**Product**
A four-axis delta picking robot that hangs over a packing line and puts goods into cases.

**Who needs it, and why**
- Builders of packing cells, who assemble it themselves, about 60 a year.
- Their lines now need people to lift goods of up to 35 kg all shift.

**Work**
- Payload: 35 kg at the tool, lifted at up to 2 g (1030 N).
- Working space: 1600 mm across over at least 150 mm of height, and at least 300 mm deeper in the middle.
- Speed: at least 3 m/s in the middle of the working space.
- The tool stays level. It turns 180° each way at 2.5 turns a second or more, with at least 100 N m for wide cartons.
- Repeatability: 0.5 mm.

**Fit**
- The cell's roof has three M20 bolts on a 730 mm circle, with three 10 mm pins midway between them, 184 mm from the centre. It is open in the middle, 300 mm across, with 250 mm free above.
- Tool face: ISO 9409-1-100-6-M8.
- The fixed part stays within a 1750 mm circle.
- With the tool at the top of its space, its face is at most 1300 mm under the roof.
- Mass: at most 300 kg.

**Supply**
- 400 V three-phase, 13 kW of installed motor power.
- Drives, controller and safe stop circuit stand in the cell's cabinet. Cables must unplug at the robot.

**Surroundings and care**
- Dry, dusty packing hall, over open cases: nothing may drip.
- If power fails, the arms hold their load.
- After a sideways knock from a case, the line runs again within 15 minutes, with no realignment.

---

**What the load asks**

1. **Lifting at the rim sizes the shoulders.** Lifting at 2 g means 35 × 9.81 × 3 = 1030 N. Platform, lower shaft and half the rods add about 11 kg (estimate). At the rim, straight out over one arm, that arm's rods hang nearly plumb and carry about 1.09 times the load, because the other two push down a little. The shoulder then needs 46 × 29.4 × 1.09 × 0.504 m = 743 N m, or about 800 N m with the arm's own mass.

**Reach without jammed joints**

2. **Forearms of 1100 mm, ball to ball.** At the rim a rod leans sideways by asin(800/1100) = 47°. The 12 mm ball neck meets the cup's lip at about 50°. Forearms of 1000 mm would lean 53° and jam.

3. **Elbows 505 mm from the shoulder axes, which lie 275 mm from the centre.** The tubes swing from 40° up to 85° down. The far rim at the lowest full-width level uses all but half a degree of that.

**Shoulders that stand still**

4. **Each drive lies level beside its arm.** Gearbox and motor end 554 mm from the arm's middle plane, so the base plate has three lobes set like a pinwheel. Upright motors on right-angle gearboxes lose: a 249 mm motor above a gearbox of 90 mm radius needs about 340 mm over the axis, where the roof lies at 270 mm, and the bevel stage adds play.

5. **Bought 40:1 planetary gearboxes with flange outputs.** A 13 N m servo gives 13 × 40 × 0.94 = 489 N m, rated at 485. Peak is held to the gearbox's 1100 N m. At 3000 rpm the arm turns at 450°/s. Taper roller bearings in the gearbox carry the overhung arm.

6. **A bonded tube arm.** The 115 × 2.5 mm aluminium tube joins a milled hub and an elbow cap. A radial dowel at each end keeps the ball line parallel to the shoulder.

7. **Stops inside the bracket.** A dog on the hub meets a 64 Shore D polyurethane block half a degree past each limit. Peak torque presses it with 1100/0.0735 = 15 kN, about 21 MPa on 35 × 20 mm.

**Forearms that come off before they break**

8. **Dry balls in half cups, held by springs.** Hardened 26 mm balls sit in graphite-filled phenolic cups. A spring across each end of a rod pair pulls 180 + 38 × 19 = 900 N. A side blow pops the rod off, and it goes back on without adjustment. Closed greased joints would break or bend instead, and could drip.

9. **Carbon tubes of 32 × 28 mm, bonded to 7075 ends** on two master balls, so that all six rods have one length.

**Turning a tool that wanders 800 mm**

10. **The fourth motor stays on the base.** It stands 191 mm into the roof's opening. On the platform, gearbox and motor would add 10.9 kg, or 320 N at 2 g, and their cables would flex at every pick. A telescopic shaft with two cardan joints turns the tool instead. Its middle yokes are in phase and its end axes both plumb, so the tool turns evenly.

11. **A preloaded ball spline, size 30.** A sliding key with 0.1 mm of play at 15 mm radius would let a point 100 mm from the tool axis move 0.7 mm. At the rim the joints bend 42°, so the drive's 120 N m becomes 120/cos 42° = 162 N m, against 366 N m dynamic.

12. **Cardan crosses with 19 mm needle cups.** Each bears 162/0.0403 = 4 kN, against 10 kN static. The yokes are stainless 420, cut from bar already quenched and tempered.

13. **Telescope length.** The working space needs 880 to 1430 mm between the crosses. Buffers allow 874 to 1437 mm.

14. **Spindle on two back-to-back 7010 bearings.** The tool flange's screws preload them. They also carry the torque by friction, about 150 N m.

**Base and cables**

15. **Plate, three bars and a top plate.** The 45 mm base plate has 25 mm pockets under its lobes, which save 13 kg. Three bars of 36 × 80 mm form a hollow frame around the fourth drive. A ring milled from one plate would turn its middle into chips.

16. **No cable flexes.** The shoulder motors' cables rise through grommets into the frame. There all motor cables end at four socket panels. Air enters the motor covers by a 1.5 mm gap behind the brackets and leaves through slots in the plate. Whether that cools the motors enough is to be tested.

**Making 60 a year**

- Base plate and frame top: routed from aluminium plate. Bars: sawn and milled.
- Brackets, hubs, elbow caps and platform: milled from 6061-T6, since 60 to 180 a year doesn't call for casting tools.
- Yokes, rod ends, studs, cups, rollers, flanges and rings: turned, then milled where needed.
- Motor covers: 2.5 mm polycarbonate, vacuum formed. Their 3.5° draft releases them.
- Panels and cover lugs: stainless sheet, laser cut and bent.
- Stop blocks: milled from polyurethane sheet.
- Stirrups that the springs hook into: bent from 5 mm stainless wire.
- Arm and outer tubes: cut from aluminium tube.
- Bought: gearboxes, servos, spline, crosses, bearings, springs, carbon tubes, connectors.

**Assembly and service**

1. Press the flange dowels into hubs, drive yoke and spindle on the bench. They slide into 6.1 mm holes in the mating flanges, so no dowel is driven against a gearbox bearing.
2. Bond arms, outer tube and forearms.
3. Screw the cover lugs, then the brackets with their blocks and gearboxes, under the plate. Fit the motors.
4. Build the upper cardan joint and spline onto the fourth gearbox and lower them through the plate. Add the fourth motor, panels and frame.
5. Screw on the arms. Build the platform with spindle and outer tube, slide it over the spline and fit the guide screws.
6. Set the rods on their balls and hook the springs with a lever spreader.
7. Plug in the cables, set each axis's zero on an 8 mm gauge pin, and test the brakes. The covers go on last, since the shoulders' pins go in from behind the brackets.

For service, springs come off before a rod does. An M4 screw pushes out a worn cup. The telescope parts at its eight guide screws.

**Check against the brief**

- Payload at 2 g: met by calculation with its centre on the tool axis, about 800 of 1100 N m. Loads held off centre are to be tested. The heat of a real cycle against the rated 485 N m is to be tested.
- Working space: met, 1600 mm across over 200 mm, and 350 mm deeper in the middle.
- Speed in the middle: met from 950 to 1300 mm under the shoulders. In its slowest direction, along a rod, the platform moves at least 0.44 m per radian, × 7.85 rad/s = 3.5 m/s. Above and below that, the safe limits hold the telescope to 1 m/s.
- Level tool: met by the layout, since each rod pair is a parallelogram, 200 mm wide. Its accuracy is to be tested.
- Tool turn: met, 180° each way, 3.1 turns a second, 120 N m peak.
- Repeatability: to be tested.
- Roof and tool faces: met. Three M20 holes lie on a 730 mm circle, three 10 mm pin holes at 184 mm, and six M8 studs on 100 mm round a 63 mm recess.
- Fixed part: met, 1552 mm circle.
- Tool face under the roof: met, 270 + 850 + 54 = 1174 mm.
- Mass: not shown yet. The estimate is 270 of 300 kg; all parts and cables must be added up before release.
- Supply: met, three 4 kW motors and one of 1 kW at 400 V. Power and encoder cables unplug at the frame; the earth wire is screwed on.
- Nothing drips: the ball joints are dry, and gearboxes, bearings and spline nut have seals. The spline shaft carries a film of grease. To be tested.
- Dust: gearboxes, bearings and spline nut are sealed. How fast the open cups wear in it is to be tested.
- Power failure: met by calculation for a load at rest. A shoulder brake holds 18 × 40 = 720 N m, against about 270 N m with the load hanging. Stopping from full speed is to be tested.
- Back at work in 15 minutes: to be tested.

**Trade-offs still open**

- Cups are wear parts. At 2 g sideways their peak pressure is estimated at 55 MPa, where the laminate takes about 50 sliding slowly. Larger balls and cups, or a lower sideways acceleration set in the controller, must bring it under that.
- A push along the rods doesn't release them. Only the drives' current limit guards the gearboxes then, and not against the rotors' own momentum. The shock torque must be worked out, and a torque limiter added at each shoulder if the gearbox can't take it.
- The telescope doesn't span every mix of arm angles. The cabinet's safe limits must keep it inside the working space, and hold it to 1 m/s in the last 100 mm at each end. The buyer has yet to confirm that the cabinet offers such limits.
- Neither the shoulder blocks nor the telescope's buffers stop a runaway at full speed that is loaded or still driven. That is the stop circuit's task. Its stopping distance is still to be worked out; if the blocks or buffers would be hit too fast, they must grow.

design.py (build123d, millimetres) builds the pieces and their assembly, and ends with product, the parts list, where each made piece names the folder of its shop programs. Its other words: bodies: what moves as one, the first standing still; joins: how the copies of a body hold; joints: a tree, each at 0 in the pose drawn; stops: copies that meet at the end of a range; loops: pins that close a linkage; couples: gears, screws, belts and cables; cables: drawn only; order: each copy with the way it comes from, and how far; show: about six seconds of the product at work; stands: false if it is held, hung or bolted down; mounted: what a wall, door or bench holds; yearly: how many are made in a year; spec: the ratings, loads, sizes and flows of such a product; drives: what moves each axis; tools: tool points with their payload; tolerances: datums, sizes and fits that matter, by piece. Part 1 of 3:

FILE: design.py
"""Four-axis delta picking robot, 1600 mm envelope, 35 kg payload, hung from its frame."""
from math import acos, asin, atan2, cos, degrees, hypot, radians, sin, sqrt, tan
from types import SimpleNamespace

from build123d import *


# ---------------------------------------------------------------- Axes
ARMS = (0, 120, 240)  # the way each upper arm points
SHOULDER_R = 275  # centre line to shoulder axis
ARM_TILT = 9
ELBOW_X, ELBOW_DROP = 502, 53  # elbow balls: along the tube and under it
FOREARM = 1100  # ball to ball
PAIR = 200  # between the two rods of a pair
WRIST_R = 115  # tool axis to the line of the wrist balls
SHOULDER_RANGE = (-31, 94)  # tube 40 over level to 85 under it
TURN = 9
PAYLOAD = 35

# ---------------------------------------------------------------- Threads and fits
PITCH = {4: 0.7, 5: 0.8, 6: 1, 8: 1.25, 10: 1.5, 12: 1.75, 20: 2.5}
CORE = {4: 3.3, 5: 4.2, 6: 5, 8: 6.8, 10: 8.5, 12: 10.2, 20: 17.5}
CLEAR = {4: 4.5, 5: 5.5, 6: 6.6, 8: 9, 10: 11, 12: 13.5}
HEAD = {5: 8.5, 6: 10, 8: 13, 10: 16, 12: 18}  # ISO 4762
COUNTERBORE = {6: 11, 10: 17.5, 12: 20}
KEY = {5: 4, 6: 5, 8: 6, 10: 8, 12: 10}
BUTTON, BUTTON_KEY = {4: 7.6, 5: 9.5, 6: 10.5, 8: 14}, {4: 2.5, 5: 3, 6: 4, 8: 5}  # ISO 7380
BOND = 0.4  # glue gap, on the diameter; a jig centres the pieces
LEAD, EDGE = 0.8, 0.4  # lead-in chamfers, broken edges
DOWEL, DOWEL_L, DOWEL_DEEP = 10, 30, 16
DOWEL_SLIP, PIN_SLIP, REGISTER_PLAY = 10.12, 6.1, 0.04  # the hole that a dowel slides into; play of a register, on the diameter
PIN_TIGHT = 0.02  # a pressed dowel's hole is reamed so much under size
PIN, PIN_L, PIN_DEEP = 6, 16, 9  # dowels that clock the flanges
CLOCK_L = 10  # radial dowels that clock the bonded tubes
GAUGE, GAUGE_DEEP = 8, 10  # at the zero of each axis two H7 holes line up and take a gauge pin
THREAD_DEEP = {5: 14, 6: 13, 8: 16, 10: 21, 12: 26}  # blind tapped holes

# ---------------------------------------------------------------- Base plate
PLATE_T = 45
HANG = 110  # shoulder axis under the plate
LOBE_R, LOBE_Y, LOBE_TAPER = 137, -577, 20  # round tip, its centre along the shoulder axis, slant of the inner edge
NOTCH_X = 292  # edge behind each arm
RELIEF, RELIEF_L, RELIEF_X = 6.3, 48, NOTCH_X + 0.3  # bevel under that edge; it clears the hub while the upper buffer gives
STEP_Y = -65  # edge beside each arm, flush with the bracket's face
STEP_R, NOTCH_R, ROOT_R = 48, 35, 25
POCKET_W, POCKET_L, POCKET_AT, POCKET_DEEP, POCKET_R = 160, 410, (280, -445), 25, 40  # under each lobe
CABLE_HOLE, CABLE_AT, CABLE_SPLAY = 32, (175, -285), (6, -4)  # the two cables lie either side of the middle
VENT_W, VENT_L, VENT_R, VENT_AT = 24, 124, 10, (181, -196)  # a motor's warm air rises through it into the frame
GROMMET_L, GROMMET_RIM, GROMMET_RIM_T, GROMMET_TIGHT = 14, 38, 2, 0.6
EARTH_AT, EARTH_WASHER = (-60, 104), (11, 6.4, 0.7)  # M6
BRACKET_SCREWS = [(side * x, y) for side in (1, -1) for x, y in ((121, -202), (121, -124), (101, -88))]  # M12
BRACKET_DOWELS = [(-65, -85), (65, -85)]
WASHER_D, WASHER_T = 24, 2.5

# ---------------------------------------------------------------- Frame
FRAME_SIDE, FRAME_CORNER = 231, 426  # centre to a side and to a cut corner
RING_H, RING_IN, BUTT_GAP = 80, 195, 0.2  # three bars, each butting on the next
TOP_T, WINDOW, WINDOW_R = 35, 163, 60
FRAME_SCREW_X, FRAME_SCREW_Y = 215, (70, 161, 302)  # M12
FRAME_SINK = 13
CEILING_R = 365
ROOF_PIN_X, ROOF_PIN_D = 184, 10
FRAME_DOWEL_X = 213

# ---------------------------------------------------------------- Gearbox bracket
BRACKET_R, BRACKET_KNEE, KNEE_R = 110, 5, 60  # round belly, height and radius of the turn into it
BRACKET_BACK, CHEEK_END, CHEEK_IN = -128, -218, 107
CHEEK_DROP, CHEEK_R = 20, 70  # each cheek falls away in an S
RECESS_D = 208  # room for the gearbox flange
LIP_D = 112  # the face closes in round the hub's boss
GAUGE_R, GAUGE_ANGLE = 99, 15  # the shoulder's zero: from its axis, and from the tube's

# ---------------------------------------------------------------- Shoulder stops: a dog on the hub swings between two buffers in the bracket
DOG_R, DOG_FLANKS, STOP_CORNER = 91, (-27, -13), 5  # its flat faces, in degrees from the tube's axis
TRACK_R, TRACK_DEEP = 92, 22
BUFFER_ARC, BUFFER_FREE, BUFFER_PLAY = 27, 0.5, 0.2  # degrees that a buffer fills, and that are free past the range; room for the glue

# ---------------------------------------------------------------- Motor cover
COVER_HALF, COVER_WALL, COVER_DRAFT = 134, 2.5, 3.5
COVER_BAND, COVER_SIDE_R, COVER_SIDE_TURN = 70, 600, 13  # straight band under the rim, then the flank
COVER_FLAT, COVER_RISE = 110, 600  # level run from the nose, then the keel rises about an axis this far over the rim
COVER_GAP, RIM_GAP = 1.5, 0.5  # to the bracket's cheeks and to the plate
COVER_INLET = 10
COVER_SCREW_Z = -17
COVER_SIDE_SCREWS = (110, 240)  # along the inner side
SHEET_T, SHEET_R = 1.9, 2
LUG_W, LUG_TIP, LUG_FOOT, LUG_HOLE_X, LUG_HOLE_Y = 38, 8, 24, 16, 11
CLINCH_D, CLINCH_H, CLINCH_HOLE = 8.7, 2, 6.4

# ---------------------------------------------------------------- Drives, sized as flange-output planetary gearboxes are sold
OUTPUT_Y = -82  # shoulder gearbox's output face
# Size 050, high-torque pattern: pilot 140 h7, 24 x M6 on 168; output 100 h7, 12 x M10 on 80
SHOULDER_GEAR = SimpleNamespace(
    ratio=40, last=5, out_d=100, out_t=20, out_pcd=80, out_m=10, out_at=range(15, 360, 30), out_deep=16, out_pin=(28, 0), out_recess=40,
    nose=10, pilot=140, seat=38, flange=179, flange_t=10, pcd=168, m=6, at=range(0, 360, 15),
    body=152, body_end=88, neck=140, neck_end=158, neck_at=range(30, 360, 60), square=135, corner=6, face=223,
    bearing=(90, 125, 18), gear_w=30, ring=115, first_ring=108, first_w=20, in_bearing=(35, 62, 14), hub=56, clamp_x=-19)
TURN_GEAR = SimpleNamespace(
    ratio=16, last=4, out_d=80, out_t=18, out_pcd=63, out_m=6, out_at=(45, 90, 135, 225, 270, 315), out_deep=14, out_pin=(31.5, 0), out_recess=40,
    nose=7, pilot=110, seat=29, flange=145, flange_t=8, pcd=135, m=5, at=[q + a for q in range(0, 360, 90) for a in (-15, 15)],
    body=94, body_end=109, neck=104, neck_end=164, neck_at=(), square=115, corner=4, face=202,
    bearing=(60, 85, 17), gear_w=40, ring=76, first_ring=76, first_w=14, in_bearing=(25, 47, 12), hub=48, clamp_x=-16)
SHOULDER_MOTOR = SimpleNamespace(square=130, pilot=110, pcd=145, shaft=24, shaft_l=50, waist=126, stator=120, rotor=70, stack=110,
                                 head=16, bearing=(25, 52, 15), brake=108, brake_l=38, encoder=58, encoder_l=26)
TURN_MOTOR = SimpleNamespace(square=100, pilot=95, pcd=115, shaft=19, shaft_l=35, waist=99, stator=90, rotor=54, stack=40,
                             head=9, bearing=(20, 42, 12), brake=76, brake_l=22, encoder=46, encoder_l=16)
MOTOR_FLANGE, MOTOR_SPIGOT = 12, 3
CLAMP_BACK, CLAMP_SEAT, PLUG_HOLE = 19, 6, 16  # clamp screw under the motor face, its seat, its access hole
SOCKET_OUT, SOCKET_SIDE = 20, 17  # angled sockets on the motor: out from its side, and from its middle

# ---------------------------------------------------------------- Upper arm
HUB_R, HUB_IN, HUB_OUT = 64, -59, 10  # faces toward the gearbox and away from it
SOCKET_BACK, SOCKET_FLOOR, SOCKET_END = 55, 105, 160
WEB_FROM, WEB_END, WEB_TIP = 15, 142, 20  # the disc runs out along the socket as a tapering web
BOSS_D, BOSS_END, HUB_PIN_X = 108, -86, 135  # the boss reaches in to the gearbox
HUB_HOLLOW_D, HUB_HOLLOW_X = 100, 66
FLAT_NOSE_R, FLAT_END = 26, 155
HUB_SINK = 13
TUBE_D, TUBE_WALL, TUBE_END = 115, 2.5, 490
BAR, BAR_HALF = 24, 64  # crossbar: section and half its length
CAP_SLOPE, CAP_PLUG, CAP_WALL = 11, 30, 4

# ---------------------------------------------------------------- Forearms
BALL_D, NECK_D, COLLAR_D, COLLAR_L, COLLAR_AF = 26, 12, 22, 8, 19
STUD_L, STUD_RELIEF_D, STUD_RELIEF_L, STUD_RELIEF_R = 18, 7.8, 3, 1  # M10
ROD_D, ROD_WALL = 32, 2
END_D, END_L, END_SPIGOT, END_BORE, END_BORE_FROM = 36, 113, 40, 20, 64
END_FLAT = 35  # the flat runs this far past the ball, then rises at 45 degrees; it clears the platform at the envelope's rim
CUP_D, CUP_PLAY, CUP_TIGHT = 29, 0.12, 0.09  # a half cup; pressing it in takes up most of its play
CUP_SKIRT = 3  # cup and rod end run on straight past the ball's equator, so the rod's force bears well inside the lip
DIRT_D, DIRT_Z = 7, -13.2  # pocket in the cup's floor
ROLLER_Z, ROLLER_SEAT, ROLLER_THREAD = 52, 17, 12
ROLLER_D, ROLLER_L, ROLLER_RIM, ROLLER_RIM_T, ROLLER_BORE, ROLLER_SPOT = 10, 7.8, 15, 2, 6.1, 10.5
SLEEVE_D, SLEEVE_WALL, SLEEVE_L = 6, 0.9, 10  # the screw clamps this sleeve, and the roller turns on it
WIRE, WIRE_R, EYE_R, STIRRUP_HALF, STIRRUP_LEG, EYE_WRAP = 5, 8, 7.6, 22, 24, 260  # the spring draws each eye in by 1, still clear of the rod end
SPRING_WIRE, SPRING_R, SPRING_COILS, SPRING_STRETCH = 5.5, 13, 12, 19
HOOK_R = 9  # reduced hooks: they stay elastic while the spring is hooked on, and clear the rod ends at full lean

# ---------------------------------------------------------------- Platform
PLATFORM_TOP, PLATFORM_BOTTOM, BAR_BOTTOM, PLATFORM_FILLET = 15, -42, -15, 25  # from the wrist balls
BAR_BEVEL = 2.5
BAY_X, BAY_W, BAY_TOP, BAY_R = (52, 100), 104, 5, 10  # pockets from below
SPINDLE_BEARING = (50, 80, 16)  # 7010, a back-to-back pair
JOURNAL_D, ABUTMENT_D = 50.01, 58  # k5; the shoulders that clamp the inner rings
BEARING_TOP, SPACER_L, SHOULDER_D, SPACER_WALL, SPACER_PLAY = 11, 10, 72, 3.5, 0.1
CAP_D, CAP_T, CAP_PCD, CAP_GAP, CAP_AT = 116, 5, 100, 0.3, range(30, 390, 60)
# Tool face: ISO 9409-1-100-6-M8
TOOL_D, TOOL_T, TOOL_Z, TOOL_PCD, TOOL_RECESS, TOOL_RECESS_DEEP, TOOL_PIN = 125, 15, -54, 100, 63, 6, 8
TOOL_AT, TOOL_STUD = range(15, 375, 60), 35  # screws driven through the flange stand out as studs
FLANGE_ROOM, FLANGE_ROOM_Z = 129, -34
FLANGE_SINK = 6.5  # the flange's own screws lie under the floor of the recess
SPINDLE_PCD, SPINDLE_AT, SPINDLE_BORE, SPINDLE_PILOT = 33, range(60, 360, 60), 14, 4  # M6

# ---------------------------------------------------------------- Cardan shaft
CROSS_OVER_WRIST, CROSS_OVER_SHOULDER = 50, 80  # the upper one
YOKE_D, YOKE_GAP, YOKE_W, YOKE_FILLET, YOKE_BASE = 60, 32, 25, 3, 40
YOKE_THROAT, YOKE_ROOT = 32, 33  # from the cross: floor between the eyes, floor beside them
# Cardan cross 19 x 52: one forging, and four machined needle cups that lie wholly in the ears, in N6 bores
CROSS = SimpleNamespace(trunnion=10.5, span=48.5, arm=12, shoulders=24, centre=16)
NEEDLE = SimpleNamespace(od=19, l=10, d=2.5, n=16, floor=1.7, seal=17, seal_l=3, at=26, seat=18.98)
CLIP = SimpleNamespace(t=1, groove=20, slot=1.1, lug=3.9, b=2.2, hole=2, gap=5)  # DIN 472, behind each cup
OUTER_D, OUTER_WALL, OUTER_L = 70, 2, 710
OUTER_CAP, OUTER_PLUG, PLUG_WALL = (34, 46), 22, 4

# ---------------------------------------------------------------- Inside the telescope
# High-torque ball spline size 30 with a hollow shaft and a flanged nut
SPLINE = SimpleNamespace(d=30, bore=16, l=735, ball=4.8, ball_pcd=30, rows=range(30, 390, 60), nut=45, nut_l=70, flange=70, flange_t=10, pcd=57, at=(45, 135, 225, 315), sink=6.5)
SHAFT_HUB_D, SHAFT_HUB_END, SHAFT_TOP, SHAFT_PIN_Z, SHAFT_PIN_L = 42, 60, 36, 48, 40  # the yoke's hub; places from the cross
SHAFT_EAR_R = 8  # roots of that yoke's ears, which stand on a narrow hub
SHAFT_FLOAT = 1  # the shaft stands clear of its seat's floor, and is free to turn and slide until the pin is in
GUIDE_L, GUIDE_RIM, GUIDE_ROWS, NUT_THREAD = 30, 12, (9, 21), 15
GUIDE_SEAT, GUIDE_SEAT_PLAY, GUIDE_M = 66.4, 0.06, 6  # the screws clamp the tube's wall to the nut's holder, and friction carries the torque
DISC_D, DISC_T, DISC_BORE, DISC_THREAD, DISC_STUD_L, DISC_RELIEF_D, DISC_RELIEF_L = 62, 8, 10, 20, 26, 16.4, 5
DISC_HOLE, DISC_PCD = 5, 40  # for a face spanner
CLOSING_L, OPENING_D, OPENING_L, RING_TIGHT = 56, 58, 60, 1.2  # buffers; each gives over 40 % of its length before steel meets steel

# ---------------------------------------------------------------- Sockets in the frame
PANEL_W, PANEL_H, PANEL_FOOT, PANEL_R, PANEL_HOLE_Z, PANEL_SCREW = 70, 62, 34, 225, 44, (27, 25)
TURN_PANEL, SOCKET_PLAY = (125, -40), 0.3
SOCKET_THREAD_L, SOCKET_FLAT = 10, 0.7  # a flat on the thread, and in its hole, keeps a socket from turning
POWER = SimpleNamespace(thread=20, flange=26, mate=23, front=18, tail=42, nut=24, cable=11, plug=26, plug_l=52)
ENCODER = SimpleNamespace(thread=16, flange=20, mate=14, front=10, tail=36, nut=19, cable=7, plug=20, plug_l=46)

# ---------------------------------------------------------------- Worked out from the sizes above
WRIST_Z = TOOL_STUD - TOOL_T - TOOL_Z
ELBOW_R = SHOULDER_R + ELBOW_X * cos(radians(ARM_TILT)) + ELBOW_DROP * sin(radians(ARM_TILT))
ELBOW_Z = WRIST_Z + sqrt(FOREARM**2 - (ELBOW_R - WRIST_R) ** 2)
SHOULDER_Z = ELBOW_Z - ELBOW_X * sin(radians(ARM_TILT)) + ELBOW_DROP * cos(radians(ARM_TILT))
PLATE_Z = SHOULDER_Z + HANG
PLATE_TOP = PLATE_Z + PLATE_T
FRAME_TOP = PLATE_TOP + RING_H + TOP_T
SEAT_Y = OUTPUT_Y - SHOULDER_GEAR.seat
COVER_L = BRACKET_BACK - COVER_INLET - LOBE_Y
STUD_REACH = PAIR / 2 - BAR_HALF
ROD_L = FOREARM - 2 * END_L
STIRRUP_APEX = STIRRUP_LEG + STIRRUP_HALF - WIRE_R * (sqrt(2) - 1)
EYE_START = degrees(asin(WIRE_R / (WIRE_R + EYE_R)))  # where the neck runs into the eye
HOOK_Z = PAIR / 2 - STIRRUP_APEX + (WIRE + SPRING_WIRE) / 2 - HOOK_R  # middle of the spring to the centre of a hook
BEARING_BOTTOM = BEARING_TOP - 2 * SPINDLE_BEARING[2] - SPACER_L
LOWER_CROSS_Z = WRIST_Z + CROSS_OVER_WRIST
UPPER_CROSS_Z = SHOULDER_Z + CROSS_OVER_SHOULDER
TURN_OUTPUT_Z = PLATE_TOP - TURN_GEAR.seat
OUTER_TOP = LOWER_CROSS_Z + OUTER_CAP[1] + OUTER_L
SHAFT_BOTTOM = UPPER_CROSS_Z - SHAFT_TOP - SPLINE.l
NUT_TOP = GUIDE_RIM + SPLINE.flange_t  # over the outer tube
TRACK_FROM = ARM_TILT - SHOULDER_RANGE[1] + DOG_FLANKS[0] - BUFFER_FREE - BUFFER_ARC  # degrees over level
TRACK_TO = ARM_TILT - SHOULDER_RANGE[0] + DOG_FLANKS[1] + BUFFER_FREE + BUFFER_ARC
OUTER_BORE = OUTER_D - 2 * OUTER_WALL
TUBE_BORE = TUBE_D - 2 * TUBE_WALL
CAP_PLUG_D = TUBE_BORE - BOND
SPINDLE_END = BEARING_BOTTOM - SPINDLE_PILOT - CROSS_OVER_WRIST  # from the lower cross

UP = (Align.CENTER, Align.CENTER, Align.MIN)
DOWN = (Align.CENTER, Align.CENTER, Align.MAX)


def polar(r, angle):
    return r * cos(radians(angle)), r * sin(radians(angle))


def circle_of(pcd, angles):
    return [polar(pcd / 2, a) for a in angles]


def spun(point, angle):
    (x, y), (c, s) = point, polar(1, angle)
    return (x * c - y * s, x * s + y * c)


def thrice(points, x0=0):
    """The same points at each arm."""
    return [spun((x + x0, y), a) for a in ARMS for x, y in points]


def at_height(z, points):
    return [(x, y, z) for x, y in points]


def outline(corners, plane=Plane.XY):
    """A sketch from corners (x, y) or (x, y, radius)."""
    with BuildSketch() as sketch:
        Polygon(*[c[:2] for c in corners], align=None)
        for x, y, r in (c for c in corners if len(c) == 3):
            fillet(sketch.vertices().sort_by_distance((x, y, 0))[0], r)
    return plane * sketch.sketch


def section(*corners):
    """Half section (radius, z) of a round piece."""
    return outline(corners, Plane.XZ)


def sector(inner, outer, start, end, r=STOP_CORNER):
    """A sketch of part of a ring, with round corners."""
    with BuildSketch() as sketch:
        with BuildLine():
            arcs = [CenterArc((0, 0), radius, start, end - start) for radius in (inner, outer)]
            for k in (0, 1):
                Line(arcs[0] @ k, arcs[1] @ k)
        make_face()
        fillet(sketch.vertices(), r)
    return sketch.sketch


def hole(d, depth):
    Cylinder(d / 2, depth, align=DOWN, mode=Mode.SUBTRACT)


def tapped(m, extra=0):
    hole(m, THREAD_DEEP[m] + extra)
    hole(CORE[m], THREAD_DEEP[m] + extra + 2 * PITCH[m])


def lead_in(d):
    Cone(d / 2 - LEAD, d / 2 + LEAD, 2 * LEAD, align=DOWN, mode=Mode.SUBTRACT)


def facing(point, way, x_dir=None):
    """A place whose z points that way: out of a hole, or toward a screw's head."""
    return Plane(point, x_dir=x_dir, z_dir=way).location


FLIP = Rot(180, 0, 0)
BAR_HOLES = [(FRAME_SCREW_X, side * y) for y in FRAME_SCREW_Y for side in (1, -1)]
FRAME_SCREWS = thrice(BAR_HOLES)
FRAME_DOWELS = thrice([(FRAME_DOWEL_X, 0)])
CEILING_HOLES = [polar(CEILING_R, a + 60) for a in ARMS]
ROOF_PINS = thrice([(ROOF_PIN_X, 0)])
PANELS = [*(Rot(0, 0, a + 300) * Pos(PANEL_R, 0, 0) * Rot(0, 0, 180) for a in ARMS), Pos(*TURN_PANEL) * Rot(0, 0, -90)]  # +x: the side that is plugged
PANEL_SCREWS = [(PANEL_SCREW[0], side * PANEL_SCREW[1]) for side in (1, -1)]
LUG_SCREWS = [(-LUG_HOLE_X, side * LUG_HOLE_Y) for side in (1, -1)]


def plate_corners():
    slant = radians(LOBE_TAPER)
    apex = (SHOULDER_R + LOBE_R, LOBE_Y - LOBE_R / tan(slant / 2))
    nx, ny = polar(1, ARMS[2])
    run = (NOTCH_X - apex[0] * nx - apex[1] * ny) / (cos(slant) * ny - sin(slant) * nx)
    lobe = [(apex[0] - run * sin(slant), apex[1] + run * cos(slant), ROOT_R), (*apex, LOBE_R), (apex[0], STEP_Y, STEP_R), (NOTCH_X, STEP_Y, NOTCH_R)]
    return [(*spun(c[:2], a), c[2]) for a in ARMS for c in lobe]


def frame_corners():
    half = (2 * FRAME_SIDE - FRAME_CORNER) * tan(radians(30))
    return [spun((FRAME_CORNER, side * half), a + 60) for a in ARMS for side in (-1, 1)]


def window_corners(side, r):
    return [(*polar(2 * side, a + 60), r) for a in ARMS]


def bracket_corners():
    """The bracket seen along the shoulder axis; the belly is the round of the lowest corner."""
    lean = acos(BRACKET_R / hypot(LOBE_R, BRACKET_KNEE)) - atan2(BRACKET_KNEE, LOBE_R)
    return [(LOBE_R, HANG), (-LOBE_R, HANG), (-LOBE_R, BRACKET_KNEE, KNEE_R), (0, -BRACKET_R / sin(lean), BRACKET_R), (LOBE_R, BRACKET_KNEE, KNEE_R)]


def cheek_edge(grow=0.0):
    """Corners (y, z) of the S in which a cheek falls to the bracket's back."""
    turn = acos(1 - (BRACKET_BACK - CHEEK_END) / (2 * CHEEK_R))
    top, low = HANG - CHEEK_DROP, HANG - CHEEK_DROP - 2 * CHEEK_R * sin(turn)
    convex, concave = CHEEK_R + grow, CHEEK_R - grow
    return [(CHEEK_END - grow, top), (CHEEK_END + CHEEK_R - convex * cos(turn), top - convex * sin(turn)), (BRACKET_BACK - grow, low)], convex, concave


def cheek_side(grow=0.0):
    """The bracket's side view."""
    (top, middle, low), convex, concave = cheek_edge(grow)
    with BuildSketch(Plane.YZ) as side:
        with BuildLine():
            RadiusArc(top, middle, -convex)
            RadiusArc(middle, low, concave)
            Polyline(low, (low[0], -2 * HANG), (STEP_Y, -2 * HANG), (STEP_Y, HANG + grow), (top[0], HANG + grow), top)
        make_face()
    return side.sketch


def cover_wall_at(y):
    """Where a screw meets the cover's inner side, y from the nose centre: the point outside and the wall's turn."""
    run, rise = max(y - COVER_FLAT, 0), COVER_RISE - COVER_SCREW_Z
    half = COVER_HALF - (hypot(run, rise) - COVER_RISE) * tan(radians(COVER_DRAFT))
    return Pos(-half, y, COVER_SCREW_Z) * Rot(0, 0, 180 - degrees(tan(radians(COVER_DRAFT)) * run / hypot(run, rise)))


COVER_SPOTS = [Pos(0, -COVER_HALF - COVER_SCREW_Z * tan(radians(COVER_DRAFT)), COVER_SCREW_Z) * Rot(0, 0, -90), *map(cover_wall_at, COVER_SIDE_SCREWS)]
WALL_NORMAL = Rot(0, 90 + COVER_DRAFT, 0)
LUG_BACK = COVER_WALL + CLINCH_H + 0.05  # from the cover's outside to the lug's tab
LUG_PLACES = [spot * Pos(-LUG_BACK / cos(radians(COVER_DRAFT)) - COVER_SCREW_Z * tan(radians(COVER_DRAFT)), 0, -COVER_SCREW_Z) for spot in COVER_SPOTS]
LUG_HOLE = -COVER_SCREW_Z / cos(radians(COVER_DRAFT)) - LUG_BACK * tan(radians(COVER_DRAFT))  # down the tab from the plate
COVER_PLACES = [Rot(0, 0, a) * Pos(SHOULDER_R, LOBE_Y, 0) for a in ARMS]
PLATE_LUG_HOLES = [tuple((cover * lug * Pos(*p)).position)[:2] for cover in COVER_PLACES for lug in LUG_PLACES for p in LUG_SCREWS]
PLATE_PANEL_HOLES = [tuple((panel * Pos(*p)).position)[:2] for panel in PANELS for p in PANEL_SCREWS]


# ================================================================ Base
def make_base_plate():
    with BuildPart() as plate:
        extrude(outline(plate_corners()), PLATE_T, dir=(0, 0, 1))
        with BuildSketch():
            with Locations(*[Rot(0, 0, a) * Pos(*POCKET_AT) for a in ARMS]):
                RectangleRounded(POCKET_W, POCKET_L, POCKET_R)
        extrude(amount=POCKET_DEEP, mode=Mode.SUBTRACT)
        with BuildSketch():
            with Locations(*[Rot(0, 0, a) * Pos(*VENT_AT) for a in ARMS]):
                RectangleRounded(VENT_W, VENT_L, VENT_R)
        extrude(amount=PLATE_T, mode=Mode.SUBTRACT)
        with BuildSketch():
            with PolarLocations(RELIEF_X, 3):
                SlotCenterToCenter(RELIEF_L, 2 * RELIEF, rotation=90)
        extrude(amount=RELIEF - 0.1, taper=45, mode=Mode.SUBTRACT)
        with Locations((0, 0, PLATE_T)):
            hole(TURN_GEAR.pilot, PLATE_T)
            lead_in(TURN_GEAR.pilot)
        with Locations(*at_height(PLATE_T, thrice([CABLE_AT]))):
            hole(CABLE_HOLE, PLATE_T)
            lead_in(CABLE_HOLE)
        with Locations((*EARTH_AT, PLATE_T)):
            tapped(6)
        with Locations(*at_height(PLATE_T, thrice(BRACKET_SCREWS, SHOULDER_R))):
            hole(CLEAR[12], PLATE_T)
        with Locations(*at_height(PLATE_T, FRAME_SCREWS)):
            tapped(12)
        with Locations(*at_height(PLATE_T, circle_of(TURN_GEAR.pcd, TURN_GEAR.at) + PLATE_PANEL_HOLES)):
            tapped(5)
        with Locations(*at_height(PLATE_T, FRAME_DOWELS), *[Pos(*p) * FLIP for p in thrice(BRACKET_DOWELS, SHOULDER_R)]):
            hole(DOWEL_SLIP, DOWEL_DEEP)
        with Locations(*[Pos(*p) * FLIP for p in PLATE_LUG_HOLES]):
            tapped(5)
    return plate.part


def frame_bar_corners():
    """One end is the frame's cut corner, the other butts on the next bar."""
    c, s = polar(1, 60)
    return [(x, (reach - x * c) / s) for x, reach in ((RING_IN, BUTT_GAP - RING_IN), (FRAME_SIDE, BUTT_GAP - RING_IN), (FRAME_SIDE, FRAME_CORNER), (RING_IN, FRAME_CORNER))]


def make_frame_bar():
    """Origin on the robot's centre line."""
    with BuildPart() as bar:
        extrude(outline(frame_bar_corners()), RING_H, dir=(0, 0, 1))
        with Locations(*at_height(RING_H, BAR_HOLES)):
            hole(CLEAR[12], RING_H)
        with Locations((FRAME_DOWEL_X, 0, RING_H)):
            hole(DOWEL - PIN_TIGHT, RING_H)  # a dowel at each end
    return bar.part


def make_frame_top():
    with BuildPart() as top:
        extrude(outline(frame_corners()), TOP_T, dir=(0, 0, 1))
        extrude(outline(window_corners(WINDOW, WINDOW_R)), TOP_T, dir=(0, 0, 1), mode=Mode.SUBTRACT)
        with Locations(*at_height(TOP_T, FRAME_SCREWS)):
            hole(CLEAR[12], TOP_T)
            hole(COUNTERBORE[12], FRAME_SINK)
        with Locations(*at_height(TOP_T, CEILING_HOLES)):
            hole(20, TOP_T)
        with Locations(*at_height(TOP_T, ROOF_PINS)):
            hole(ROOF_PIN_D, TOP_T)
        with Locations(*[Pos(*p) * FLIP for p in FRAME_DOWELS]):
            hole(DOWEL_SLIP, DOWEL_DEEP)
    return top.part


BRACKET_GAUGE = polar(GAUGE_R, ARM_TILT + GAUGE_ANGLE)
PILOT_DEEP = SHOULDER_GEAR.seat - SHOULDER_GEAR.nose + 0.5


def track(r=STOP_CORNER):
    """The recess that the dog swings in; it is open to the middle."""
    return sector(LIP_D / 2 - 8, TRACK_R, TRACK_FROM, TRACK_TO, r)


def make_gearbox_bracket():
    """Origin on the shoulder axis, in the arm's middle plane."""
    gear, back = SHOULDER_GEAR, (0, -1, 0)
    with BuildPart() as bracket:
        extrude(outline(bracket_corners(), Plane.XZ.offset(-STEP_Y)), STEP_Y - CHEEK_END, dir=back)
        fillet(bracket.edges().group_by(Axis.Y)[-1].sort_by(Axis.Z)[:-1], STEP_R)
        extrude(cheek_side(), 2 * LOBE_R, both=True, mode=Mode.INTERSECT)
        with Locations((0, BRACKET_BACK, 0)):
            Box(2 * CHEEK_IN, -CHEEK_END, 3 * HANG, align=(Align.CENTER, Align.MAX, Align.CENTER), mode=Mode.SUBTRACT)
        with Locations(facing((0, BRACKET_BACK, 0), back)):
            hole(RECESS_D, SEAT_Y - BRACKET_BACK)
        with Locations(facing((0, SEAT_Y, 0), back)):
            hole(gear.pilot, PILOT_DEEP)
            lead_in(gear.pilot)
            hole(LIP_D, STEP_Y - SEAT_Y)
        extrude(Plane.XZ.offset(-STEP_Y) * track(), TRACK_DEEP, dir=back, mode=Mode.SUBTRACT)
        with Locations(*[facing((x, SEAT_Y, z), back) for x, z in circle_of(gear.pcd, gear.at)]):
            tapped(gear.m)
        with Locations(*at_height(HANG, BRACKET_SCREWS)):
            tapped(12)
        with Locations(*at_height(HANG, BRACKET_DOWELS)):
            hole(DOWEL - PIN_TIGHT, DOWEL_DEEP)
        with Locations(facing((BRACKET_GAUGE[0], SEAT_Y, BRACKET_GAUGE[1]), back)):
            hole(GAUGE, STEP_Y - SEAT_Y)
    return bracket.part


def buffer_outline():
    return sector(LIP_D / 2, TRACK_R - BUFFER_PLAY, 0, BUFFER_ARC)


def make_stop_buffer():
    """Origin on the shoulder axis. The drive's peak torque squeezes it by 15 % (20 MPa); at 30 %, before the hub meets the plate, it has taken 150 J."""
    with BuildPart() as buffer:
        extrude(buffer_outline(), TRACK_DEEP - 1, dir=(0, 0, 1))
    return buffer.part


def cover_body(inset, skirt=0):
    """The cover as a solid, inset from its outside and run on past the rim by a skirt; origin on the rim, at the centre of the nose."""
    draft = radians(COVER_DRAFT)
    rim = (COVER_HALF - inset / cos(draft) + skirt * tan(draft), skirt)
    with BuildSketch(Plane.XZ) as half:
        with BuildLine():
            band = PolarLine(rim, COVER_BAND - inset * tan(draft) + skirt / cos(draft), -90 - COVER_DRAFT)
            flank = JernArc(band @ 1, band % 1, COVER_SIDE_R - inset, -COVER_SIDE_TURN)
            turn = COVER_DRAFT + COVER_SIDE_TURN
            keel = JernArc(flank @ 1, flank % 1, (flank @ 1).X / cos(radians(turn)), turn - 90)
            Polyline(keel @ 1, (0, skirt), rim)
        make_face()
    with BuildSketch(Plane.XZ) as whole:
        add(half.sketch_local)
        mirror(about=Plane.YZ)
    with BuildPart() as body:
        revolve(half.sketch, Axis.Z, -180)
        extrude(whole.sketch, COVER_FLAT, dir=(0, 1, 0))
        revolve(Pos(0, COVER_FLAT, 0) * whole.sketch, Axis((0, COVER_FLAT, COVER_RISE), (1, 0, 0)), 36)
        split(bisect_by=Plane.XY.offset(skirt), keep=Keep.BOTTOM)
    return body.part


def make_motor_cover():
    with BuildPart() as cover:
        add(cover_body(0, -RIM_GAP))
        add(cover_body(COVER_WALL), mode=Mode.SUBTRACT)
        split(bisect_by=Plane.XZ.offset(-COVER_L - 10), keep=Keep.TOP)
        extrude(Pos(0, -LOBE_Y, -HANG) * cheek_side(COVER_GAP), 2 * LOBE_R, both=True, mode=Mode.SUBTRACT)
        with Locations(*[spot * WALL_NORMAL * Pos(0, 0, 2) for spot in COVER_SPOTS]):
            hole(CLEAR[5], 8)
    return cover.part


def angle_section(foot, leg, lean):
    """Sheet bent once: the foot runs to -x under z = 0, the leg hangs from the origin and leans in."""
    t, slope = SHEET_T, tan(radians(lean))
    inner = t / cos(radians(lean))
    return outline([(-foot, 0), (0, 0, SHEET_R + t), (-leg * slope, -leg), (-leg * slope - inner, -leg), (-t * slope - inner, -t, SHEET_R), (-foot, -t)], Plane.XZ)


LUG_TAB = Rot(0, 90 + COVER_DRAFT, 0)  # x runs down the tab, z out of it
LUG_SHOULDER = 6


def lug_tab_corners():
    """The tab tapers to a round tip about its nut."""
    reach = hypot(LUG_W / 2, LUG_HOLE - LUG_SHOULDER)
    half_angle = atan2(LUG_W / 2, LUG_HOLE - LUG_SHOULDER) - asin(LUG_TIP / reach)
    return [(LUG_SHOULDER, -LUG_W / 2), (LUG_HOLE + LUG_TIP / sin(half_angle), 0, LUG_TIP), (LUG_SHOULDER, LUG_W / 2)]


def make_cover_lug():
    with BuildPart() as lug:
        extrude(angle_section(LUG_FOOT, LUG_HOLE + 2 * LUG_TIP, COVER_DRAFT), LUG_W / 2, both=True)
        tab = outline([(-LUG_W, LUG_W / 2), (-LUG_W, -LUG_W / 2), *lug_tab_corners()])
        extrude(LUG_TAB * tab, 2 * LUG_FOOT, both=True, mode=Mode.INTERSECT)
        with Locations(LUG_TAB * Pos(LUG_HOLE, 0, 0)):
            hole(CLINCH_HOLE, SHEET_T)
        with Locations(*LUG_SCREWS):
            hole(CLEAR[5], SHEET_T)
    return lug.part


PANEL_SOCKETS = [facing((SHEET_T, side * SOCKET_SIDE, PANEL_HOLE_Z), (1, 0, 0), (0, 1, 0)) for side in (1, -1)]  # power, encoder


def make_socket_panel():
    """The foot lies on z = 0 and runs to +x; the wall's back is at x = 0."""
    with BuildPart() as panel:
        extrude(Rot(0, 180, 0) * angle_section(PANEL_FOOT, PANEL_H, 0), PANEL_W / 2, both=True)
        for place, socket in zip(PANEL_SOCKETS, (POWER, ENCODER)):
            with BuildSketch(place):
                Circle((socket.thread + SOCKET_PLAY) / 2)
                split(bisect_by=Plane.YZ.offset((socket.thread + SOCKET_PLAY) / 2 - SOCKET_FLAT), keep=Keep.BOTTOM)
            extrude(amount=-SHEET_T, mode=Mode.SUBTRACT)
        with Locations(*at_height(SHEET_T, PANEL_SCREWS)):
            hole(CLEAR[5], SHEET_T)
    return panel.part


# ================================================================ Upper arm
HUB_HOLES = circle_of(SHOULDER_GEAR.out_pcd, SHOULDER_GEAR.out_at)
HUB_GAUGE = polar(GAUGE_R, GAUGE_ANGLE)
ARM_PINS = [facing((x, 0, -r), (0, 0, -1)) for x, r in ((HUB_PIN_X, HUB_R), (TUBE_END - CAP_PLUG / 2, TUBE_D / 2))]  # from the shoulder axis; they set the ball line parallel to it
TUBE_PLACE = Pos(SOCKET_FLOOR, 0, 0) * Rot(0, 90, 0)
TUBE_PINS = [TUBE_PLACE.inverse() * place for place in ARM_PINS]
ELBOW_PIN = Pos(-TUBE_END, 0, 0) * ARM_PINS[1]


def boss_outline():
    """The boss with its dog."""
    with BuildSketch() as boss:
        Circle(BOSS_D / 2)
        add(sector(BOSS_D / 2 - 1.6 * STOP_CORNER, DOG_R, *DOG_FLANKS))
        fillet([v for v in boss.vertices() if abs(hypot(v.X, v.Y) - BOSS_D / 2) < 0.01 and v.Y < -1], STOP_CORNER)
    return boss.sketch


def hub_flat():
    """The face toward the gearbox: it runs out along the socket in a round nose."""
    with BuildSketch(Plane.XZ.offset(-HUB_IN)) as flat:
        with Locations((FLAT_END - FLAT_NOSE_R, 0)):
            Circle(FLAT_NOSE_R)
            Rectangle(FLAT_END + HUB_R, 2 * HUB_R + 2, align=(Align.MAX, Align.CENTER))
    return flat.sketch


def socket_section():
    """Half section (radius, x) of the socket that the tube is bonded into."""
    seat = (TUBE_D + BOND) / 2
    return [(0, WEB_FROM), (HUB_R, WEB_FROM), (HUB_R, SOCKET_END - 2), (HUB_R - 2, SOCKET_END), (seat + LEAD, SOCKET_END), (seat, SOCKET_END - LEAD),
            (seat, SOCKET_FLOOR), (HUB_HOLLOW_D / 2, SOCKET_FLOOR), (HUB_HOLLOW_D / 2, HUB_HOLLOW_X), (0, HUB_HOLLOW_X)]


def make_arm_hub():
    """Origin on the shoulder axis (y); x runs along the tube."""
    gear = SHOULDER_GEAR
    with BuildPart() as hub:
        with BuildSketch(Plane.XZ.offset(-HUB_OUT)):
            Circle(HUB_R)
            Polygon((0, -HUB_R), (WEB_FROM, -HUB_R), (WEB_END, -WEB_TIP), (WEB_END, WEB_TIP), (WEB_FROM, HUB_R), (0, HUB_R), align=None)
        extrude(amount=HUB_OUT - HUB_IN)
        corners = [(x, r) for r, x in socket_section()]
        revolve(outline([*corners[:4], (SOCKET_END, 0)]), Axis.X)
        revolve(outline([(SOCKET_END, 0), *corners[4:]]), Axis.X, mode=Mode.SUBTRACT)
        with Locations((SOCKET_BACK, HUB_OUT, 0)):
            Box(HUB_R, HUB_R, 3 * HUB_R, align=(Align.MAX, Align.MIN, Align.CENTER), mode=Mode.SUBTRACT)
        extrude(hub_flat(), 10, dir=(0, -1, 0), mode=Mode.SUBTRACT)
        extrude(Plane.XZ.offset(-HUB_IN) * boss_outline(), HUB_IN - BOSS_END, dir=(0, -1, 0))
        with Locations(facing((0, BOSS_END, 0), (0, -1, 0))):
            hole(gear.out_d + REGISTER_PLAY, OUTPUT_Y - BOSS_END)  # register on the output flange
        with Locations(facing((HUB_GAUGE[0], HUB_IN, HUB_GAUGE[1]), (0, -1, 0))):
            hole(GAUGE, GAUGE_DEEP)
        with Locations(ARM_PINS[0]):
            hole(PIN - PIN_TIGHT, CLOCK_L)
        with Locations(facing((gear.out_pin[0], OUTPUT_Y, 0), (0, -1, 0))):
            hole(PIN - PIN_TIGHT, PIN_DEEP)
        with Locations(*[facing((x, HUB_OUT, z), (0, 1, 0)) for x, z in HUB_HOLES]):
            hole(CLEAR[10], HUB_OUT - BOSS_END)
            hole(COUNTERBORE[10], HUB_SINK)
    return hub.part


def make_tube(d, wall, length, edge=0):
    with BuildPart() as tube:
        Cylinder(d / 2, length, align=UP)
        Cylinder(d / 2 - wall, length, align=UP, mode=Mode.SUBTRACT)
        if edge:
            chamfer(tube.edges().filter_by(GeomType.CIRCLE), edge)
    return tube.part


def make_arm_tube():
    with BuildPart() as tube:
        add(make_tube(TUBE_D, TUBE_WALL, TUBE_END - SOCKET_FLOOR, EDGE))
        with Locations(*TUBE_PINS):
            hole(PIN, CLOCK_L)
    return tube.part


def cap_corners():
    """The cap seen along the tube (y, z): round above, widening to the crossbar."""
    top = BAR / 2 - ELBOW_DROP
    lean = atan2(top, BAR_HALF) + acos(TUBE_D / 2 / hypot(BAR_HALF, top))
    return [(BAR_HALF, top - BAR), (BAR_HALF, top), (0, TUBE_D / 2 / sin(lean), TUBE_D / 2), (-BAR_HALF, top), (-BAR_HALF, top - BAR)]


def make_elbow_cap():
    """Origin in the middle of the tube's end; x runs along the tube."""
    top, plug = BAR / 2 - ELBOW_DROP, CAP_PLUG_D / 2
    with BuildPart() as cap:
        extrude(outline(cap_corners(), Plane.YZ), BAR, dir=(1, 0, 0))
        with Locations(Pos(BAR, 0, top) * Rot(0, -CAP_SLOPE, 0)):
            Box(BAR, 3 * BAR_HALF, 2 * TUBE_D, align=(Align.MIN, Align.CENTER, Align.MIN), mode=Mode.SUBTRACT)
        revolve(outline([(0, plug), (LEAD - CAP_PLUG, plug), (-CAP_PLUG, plug - LEAD), (-CAP_PLUG, plug - CAP_WALL), (0, plug - CAP_WALL)]), Axis.X)
        with Locations(*[facing((ELBOW_X - TUBE_END, side * BAR_HALF, -ELBOW_DROP), (0, side, 0)) for side in (1, -1)]):
            tapped(10)
        with Locations(ELBOW_PIN):
            hole(PIN - PIN_TIGHT, CLOCK_L)
    return cap.part


# ================================================================ Forearms
def stud_corners():
    """Half section from the thread's tip to the neck."""
    return [(0, -STUD_L), (4, -STUD_L), (5, 1 - STUD_L), (5, -STUD_RELIEF_L), (STUD_RELIEF_D / 2, -STUD_RELIEF_L, STUD_RELIEF_R), (STUD_RELIEF_D / 2, 0, STUD_RELIEF_R),
            (COLLAR_D / 2, 0), (COLLAR_D / 2, COLLAR_L), (NECK_D / 2, COLLAR_L + COLLAR_D - NECK_D), (NECK_D / 2, STUD_REACH), (0, STUD_REACH)]


def make_ball_stud():
    """Origin on the collar's seat."""
    with BuildPart() as stud:
        revolve(section(*stud_corners()), Axis.Z)
        with Locations((0, 0, STUD_REACH)):
            Sphere(BALL_D / 2)
        with GridLocations(COLLAR_AF + 4, 0, 2, 1):
            Box(4, COLLAR_D, 4 * COLLAR_L, mode=Mode.SUBTRACT)  # spanner flats
    return stud.part


def rod_end_corners():
    """Half section from the ball's equator to the floor of the bore."""
    r, spigot, tip = END_D / 2, ROD_D / 2 - ROD_WALL - BOND / 2, END_L + END_SPIGOT
    return [(r, 0), (r, END_L), (spigot, END_L), (spigot, tip - LEAD), (spigot - LEAD, tip), (END_BORE / 2, tip), (END_BORE / 2, END_BORE_FROM), (0, END_BORE_FROM)]


def cup_section(d):
    """Half section of a half ball with its straight skirt."""
    with BuildSketch(Plane.XZ) as half:
        with BuildLine():
            RadiusArc((0, -d / 2), (d / 2, 0), -d / 2)
            Polyline((d / 2, 0), (d / 2, CUP_SKIRT), (0, CUP_SKIRT), (0, -d / 2))
        make_face()
    return half.sketch


def make_rod_end():
    """Origin in the ball's centre; z runs along the rod, x toward its twin."""
    r = END_D / 2
    with BuildPart() as end:
        with BuildSketch(Plane.XZ):
            with BuildLine():
                RadiusArc((0, -r), (r, 0), -r)
                Polyline(*rod_end_corners(), (0, -r))
            make_face()
        revolve(axis=Axis.Z)
        extrude(section((CUP_SKIRT, -END_D), (CUP_SKIRT, END_FLAT), (CUP_SKIRT + END_D, END_FLAT + END_D), (CUP_SKIRT + END_D, -END_D)), END_D, both=True, mode=Mode.SUBTRACT)
        revolve(Rot(0, 90, 0) * cup_section(CUP_D), Axis.X, mode=Mode.SUBTRACT)
        with Locations(facing((-r, 0, 0), (-1, 0, 0))):
            hole(4, r)  # an M4 screw pushes a worn cup out
        with Locations(*[facing((0, side * r, ROLLER_Z), (0, side, 0)) for side in (1, -1)]):
            hole(ROLLER_SPOT, r - ROLLER_SEAT)
            hole(4, r - ROLLER_SEAT + ROLLER_THREAD)
            hole(CORE[4], r)
    return end.part


def make_ball_cup():
    """Origin in the ball's centre; it opens toward +z."""
    with BuildPart() as cup:
        revolve(cup_section(CUP_D + CUP_TIGHT), Axis.Z)
        revolve(cup_section(BALL_D + CUP_PLAY), Axis.Z, mode=Mode.SUBTRACT)
        hole(DIRT_D, -DIRT_Z)
    return cup.part


def roller_section():
    r, bore, top = ROLLER_D / 2, ROLLER_BORE / 2, ROLLER_L + ROLLER_RIM_T
    return [(bore, 0), (r - EDGE, 0), (r, EDGE), (r, ROLLER_L), (ROLLER_RIM / 2, ROLLER_L), (ROLLER_RIM / 2, top), (bore, top)]


def make_roller():
    with BuildPart() as roller:
        revolve(section(*roller_section()), Axis.Z)
    return roller.part


def swept_wire(path, d):
    with BuildPart() as wire:
        with BuildSketch(Plane(path @ 0, z_dir=path % 0)):
            Circle(d / 2)
        sweep(path=path)
    return wire.part


def make_stirrup():
    """Origin between the eyes, whose axis is y; x points at the spring."""
    neck = (EYE_R + WIRE_R) * cos(radians(EYE_START))
    with BuildLine() as path:
        FilletPolyline((neck, -STIRRUP_HALF), (STIRRUP_LEG, -STIRRUP_HALF), (STIRRUP_LEG + STIRRUP_HALF, 0), (STIRRUP_LEG, STIRRUP_HALF), (neck, STIRRUP_HALF), radius=WIRE_R)
        for y in (-STIRRUP_HALF, STIRRUP_HALF):
            on_eye = [Vector(x, y, z) for x, z in (polar(EYE_R, EYE_START + EYE_WRAP * k / 2) for k in range(3))]
            TangentArc((neck, y, 0), on_eye[0], tangent=(-1, 0, 0))
            ThreePointArc(*on_eye)
    return swept_wire(path.wire(), WIRE)


def make_spring():
    """As stretched between its stirrups: origin in the middle, axis z, hooks in the plane XZ."""
    coil_end, rise = HOOK_Z - 11.5, 40  # the last 40 degrees of each end coil turn up into the hook
    turns = SPRING_COILS - 2 * rise / 360
    with BuildLine() as path:
        coil = add(Rot(0, 0, rise) * Edge.make_helix(2 * coil_end / turns, 2 * coil_end, SPRING_R, (0, 0, -coil_end))).edge()
        for side, at in ((-1, 0), (1, 1)):
            root = (HOOK_R, 0, side * HOOK_Z)
            Spline(coil @ at, root, tangents=[side * (coil % at), (0, 0, side)])
            ThreePointArc(root, (0, 0, side * (HOOK_Z + HOOK_R)), (-HOOK_R * cos(radians(15)), 0, side * (HOOK_Z - HOOK_R * sin(radians(15)))))
    return swept_wire(path.wire(), SPRING_WIRE)


# ================================================================ Platform
LUG_END = WRIST_R + BAR / 2
SLOPE_END = WRIST_R - BAR / 2
TOOL_PIN_AT = polar(TOOL_PCD / 2, TOOL_AT[0] + 30)
PLATFORM_GAUGE = spun(TOOL_PIN_AT, TURN)  # in line with the tool's pin hole at the fourth axis's zero


def platform_corners():
    return [(*spun(c[:2], a), *c[2:]) for a in ARMS for c in ((LUG_END, -BAR_HALF), (LUG_END, BAR_HALF), (BAR_HALF * tan(radians(30)), BAR_HALF, PLATFORM_FILLET))]

def make_platform():
    """Origin on the tool axis, level with the balls."""
    fall = BAR_BOTTOM - PLATFORM_BOTTOM
    underside = section((LUG_END + 1, BAR_BOTTOM), (SLOPE_END, BAR_BOTTOM), (SLOPE_END - fall - 1, PLATFORM_BOTTOM - 1), (LUG_END + 1, PLATFORM_BOTTOM - 1))
    with BuildPart() as platform:
        extrude(outline(platform_corners(), Plane.XY.offset(PLATFORM_BOTTOM)), PLATFORM_TOP - PLATFORM_BOTTOM, dir=(0, 0, 1))
        chamfer(platform.edges().group_by(Axis.Z)[-1].sort_by(SortBy.LENGTH)[-3:], BAR_BEVEL)
        for a in ARMS:
            extrude(Rot(0, 0, a) * underside, BAR_HALF + 1, both=True, mode=Mode.SUBTRACT)
        with BuildSketch(Plane.XY.offset(BAY_TOP)):
            with PolarLocations(sum(BAY_X) / 2, 3):
                RectangleRounded(BAY_X[1] - BAY_X[0], BAY_W, BAY_R)
        extrude(amount=PLATFORM_BOTTOM - BAY_TOP, mode=Mode.SUBTRACT)
        with Locations((0, 0, PLATFORM_TOP)):
            hole(SPINDLE_BEARING[1], PLATFORM_TOP - BEARING_BOTTOM)
            lead_in(SPINDLE_BEARING[1])
            hole(SHOULDER_D, PLATFORM_TOP - PLATFORM_BOTTOM)
        with Locations((0, 0, FLANGE_ROOM_Z)):
            hole(FLANGE_ROOM, FLANGE_ROOM_Z - PLATFORM_BOTTOM)
        with Locations(Pos(*PLATFORM_GAUGE, FLANGE_ROOM_Z) * FLIP):
            hole(GAUGE, GAUGE_DEEP)
        with Locations(*at_height(PLATFORM_TOP, circle_of(CAP_PCD, CAP_AT))):
            tapped(6)
        with Locations(*[Rot(0, 0, a) * facing((WRIST_R, side * BAR_HALF, 0), (0, side, 0)) for a in ARMS for side in (1, -1)]):
            tapped(10)
    return platform.part


CAP_TOP = PLATFORM_TOP + CAP_GAP + CAP_T


def cap_section():
    spigot, bore, seat = SPINDLE_BEARING[1] / 2 - 0.05, YOKE_D / 2 + 0.5, PLATFORM_TOP + CAP_GAP
    return [(bore, CAP_TOP), (CAP_D / 2 - LEAD, CAP_TOP), (CAP_D / 2, CAP_TOP - LEAD), (CAP_D / 2, seat), (spigot, seat), (spigot, BEARING_TOP + 0.5), (spigot - 0.5, BEARING_TOP),
            (SHOULDER_D / 2, BEARING_TOP), (SHOULDER_D / 2, BEARING_TOP + 2), (bore, BEARING_TOP + 2)]


def make_bearing_cap():
    """Same origin as the platform."""
    with BuildPart() as cap:
        revolve(section(*cap_section()), Axis.Z)
        with Locations(*at_height(CAP_TOP, circle_of(CAP_PCD, CAP_AT))):
            hole(CLEAR[6], CAP_T)
    return cap.part


INNER_SPACER_D = SPINDLE_BEARING[0] + SPACER_PLAY + 2 * SPACER_WALL
OUTER_SPACER_D = SPINDLE_BEARING[1] - SPACER_PLAY


def make_inner_spacer():
    return make_tube(INNER_SPACER_D, SPACER_WALL, SPACER_L, EDGE)


def make_outer_spacer():
    return make_tube(OUTER_SPACER_D, SPACER_WALL, SPACER_L, EDGE)


FLANGE_FLOOR = BEARING_BOTTOM - SPINDLE_PILOT - 0.5  # clear of the spindle's end, so that the screws preload the bearings


def flange_section():
    back, pilot, recess = TOOL_Z + TOOL_T, (SPINDLE_BEARING[0] + REGISTER_PLAY) / 2, TOOL_RECESS / 2
    return [(SPINDLE_BORE / 2, TOOL_Z + TOOL_RECESS_DEEP), (recess, TOOL_Z + TOOL_RECESS_DEEP), (recess, TOOL_Z + LEAD), (recess + LEAD, TOOL_Z), (TOOL_D / 2 - LEAD, TOOL_Z), (TOOL_D / 2, TOOL_Z + LEAD),
            (TOOL_D / 2, back), (SHOULDER_D / 2 - 1, back), (SHOULDER_D / 2 - 1, BEARING_BOTTOM - 2), (ABUTMENT_D / 2, BEARING_BOTTOM - 2), (ABUTMENT_D / 2, BEARING_BOTTOM),
            (pilot + 0.5, BEARING_BOTTOM), (pilot, BEARING_BOTTOM - 0.5), (pilot, FLANGE_FLOOR), (SPINDLE_BORE / 2, FLANGE_FLOOR)]


FLANGE_SCREW_Z = TOOL_Z + TOOL_RECESS_DEEP + FLANGE_SINK


def make_tool_flange():
    """Same origin as the platform."""
    with BuildPart() as flange:
        revolve(section(*flange_section()), Axis.Z)
        with Locations(*at_height(TOOL_Z + TOOL_T, circle_of(TOOL_PCD, TOOL_AT) + [TOOL_PIN_AT])):
            hole(TOOL_PIN, TOOL_T)  # six M8 and the 8 H7 pin hole
        with Locations(*at_height(FLANGE_FLOOR, circle_of(SPINDLE_PCD, SPINDLE_AT))):
            hole(CLEAR[6], TOOL_T)
        with Locations(*at_height(FLANGE_SCREW_Z, circle_of(SPINDLE_PCD, SPINDLE_AT))):
            hole(COUNTERBORE[6], FLANGE_SINK)
        with Locations((SPINDLE_PCD / 2, 0, FLANGE_FLOOR)):
            hole(PIN_SLIP, TOOL_T)
    return flange.part


# ================================================================ Cardan shaft
def eyes(x):
    """A place in each eye of a yoke, looking out."""
    return [facing((side * x, 0, 0), (side, 0, 0)) for side in (1, -1)]


def forked(corners, root_r=YOKE_FILLET):
    """A yoke: the turned blank with its two eyes cut out. Origin in the cross's centre, eyes on x, foot toward -z."""
    top, far = YOKE_W / 2, YOKE_D
    with BuildPart() as yoke:
        revolve(section(*corners), Axis.Z)
        with BuildSketch(Plane.YZ):
            add(outline([(far, -2 * far), (far, -YOKE_ROOT), (top, -YOKE_ROOT, root_r), (top, 0), (-top, 0), (-top, -YOKE_ROOT, root_r), (-far, -YOKE_ROOT), (-far, -2 * far)]))
            Circle(top)
        extrude(amount=far, both=True, mode=Mode.INTERSECT)
        extrude(section((-YOKE_GAP / 2, far), (-YOKE_GAP / 2, -YOKE_THROAT, YOKE_FILLET), (YOKE_GAP / 2, -YOKE_THROAT, YOKE_FILLET), (YOKE_GAP / 2, far)), far, both=True, mode=Mode.SUBTRACT)
        Cylinder(NEEDLE.seat / 2, 2 * far, rotation=(0, 90, 0), mode=Mode.SUBTRACT)
        with Locations(*eyes(NEEDLE.at + CLIP.slot)):
            hole(CLIP.groove, CLIP.slot)
        with Locations(*eyes(YOKE_D / 2 + LEAD)):
            lead_in(NEEDLE.seat + 2 * LEAD)
    return yoke.part


EYE_TOP = YOKE_W / 2 + 0.5  # the blank's end, before the eyes are rounded


def spindle_section():
    r, shoulder, journal, step = YOKE_D / 2, BEARING_TOP - CROSS_OVER_WRIST, JOURNAL_D / 2, (YOKE_D - ABUTMENT_D) / 2
    return [(SPINDLE_BORE / 2, EYE_TOP), (r, EYE_TOP), (r, shoulder + step), (r - step, shoulder), (journal, shoulder), (journal, SPINDLE_END + LEAD), (journal - LEAD, SPINDLE_END),
            (SPINDLE_BORE / 2, SPINDLE_END)]


def make_spindle():
    with BuildPart() as spindle:
        add(forked(spindle_section()))
        with Locations(*[Pos(x, y, SPINDLE_END) * FLIP for x, y in circle_of(SPINDLE_PCD, SPINDLE_AT)]):
            tapped(6)
        with Locations(Pos(SPINDLE_PCD / 2, 0, SPINDLE_END) * FLIP):
            hole(PIN - PIN_TIGHT, PIN_DEEP)
    return spindle.part


def tube_yoke_section():
    r, cap, plug, end = YOKE_D / 2, OUTER_D / 2, (OUTER_BORE - BOND) / 2, -OUTER_CAP[1] - OUTER_PLUG
    return [(0, EYE_TOP), (r, EYE_TOP), (r, -OUTER_CAP[0]), (cap - 2, -OUTER_CAP[0]), (cap, -OUTER_CAP[0] - 2), (cap, -OUTER_CAP[1]), (plug, -OUTER_CAP[1]),
            (plug, end + LEAD), (plug - LEAD, end), (plug - PLUG_WALL, end), (plug - PLUG_WALL, -YOKE_BASE), (0, -YOKE_BASE)]


YOKE_PIN = facing((OUTER_D / 2, 0, -OUTER_CAP[1] - OUTER_PLUG / 2), (1, 0, 0))  # it puts the two cardan joints in phase
OUTER_PIN = Pos(0, 0, -OUTER_CAP[1]) * FLIP * YOKE_PIN


def make_tube_yoke():
    with BuildPart() as yoke:
        add(forked(tube_yoke_section()))
        with Locations(YOKE_PIN):
            hole(PIN - PIN_TIGHT, CLOCK_L)
    return yoke.part


def shaft_yoke_section():
    r, hub, seat, end, floor = YOKE_D / 2, SHAFT_HUB_D / 2, (SPLINE.d + REGISTER_PLAY) / 2, -SHAFT_HUB_END, SHAFT_FLOAT - SHAFT_TOP
    return [(SPLINE.bore / 2, EYE_TOP), (r, EYE_TOP), (r, -YOKE_BASE), (hub, -YOKE_BASE), (hub, end + LEAD), (hub - LEAD, end),
            (seat + LEAD, end), (seat, end + LEAD), (seat, floor), (SPLINE.bore / 2, floor)]


def make_shaft_yoke():
    with BuildPart() as yoke:
        add(forked(shaft_yoke_section(), SHAFT_EAR_R))
        with Locations((0, 0, -SHAFT_PIN_Z)):
            Cylinder((DOWEL - PIN_TIGHT) / 2, YOKE_D, rotation=(0, 90, 0), mode=Mode.SUBTRACT)
    return yoke.part


DRIVE_FACE = UPPER_CROSS_Z - TURN_OUTPUT_Z
DRIVE_SINK = 6


def drive_yoke_section():
    r, flange, spigot = YOKE_D / 2, TURN_GEAR.out_d / 2, (TURN_GEAR.out_recess - REGISTER_PLAY) / 2
    return [(0, EYE_TOP), (r, EYE_TOP), (r, -YOKE_ROOT), (flange, -YOKE_ROOT), (flange, DRIVE_FACE), (spigot, DRIVE_FACE), (spigot, DRIVE_FACE - 4 + LEAD), (spigot - LEAD, DRIVE_FACE - 4), (0, DRIVE_FACE - 4)]


def make_drive_yoke():
    """It takes the gearbox's ISO 9409-1-63 output."""
    gear = TURN_GEAR
    with BuildPart() as yoke:
        add(forked(drive_yoke_section()))
        with Locations(*at_height(-YOKE_ROOT, circle_of(gear.out_pcd, gear.out_at))):
            hole(CLEAR[6], -DRIVE_FACE)
            hole(COUNTERBORE[6], DRIVE_SINK)
        with Locations(Pos(*gear.out_pin, DRIVE_FACE) * FLIP):
            hole(PIN - PIN_TIGHT, PIN_DEEP)
    return yoke.part


GUIDE_SCREWS = [Rot(0, 0, a) * facing((OUTER_D / 2, 0, -z), (1, 0, 0)) for z in GUIDE_ROWS for a in range(0, 360, 90)]  # from the tube's top
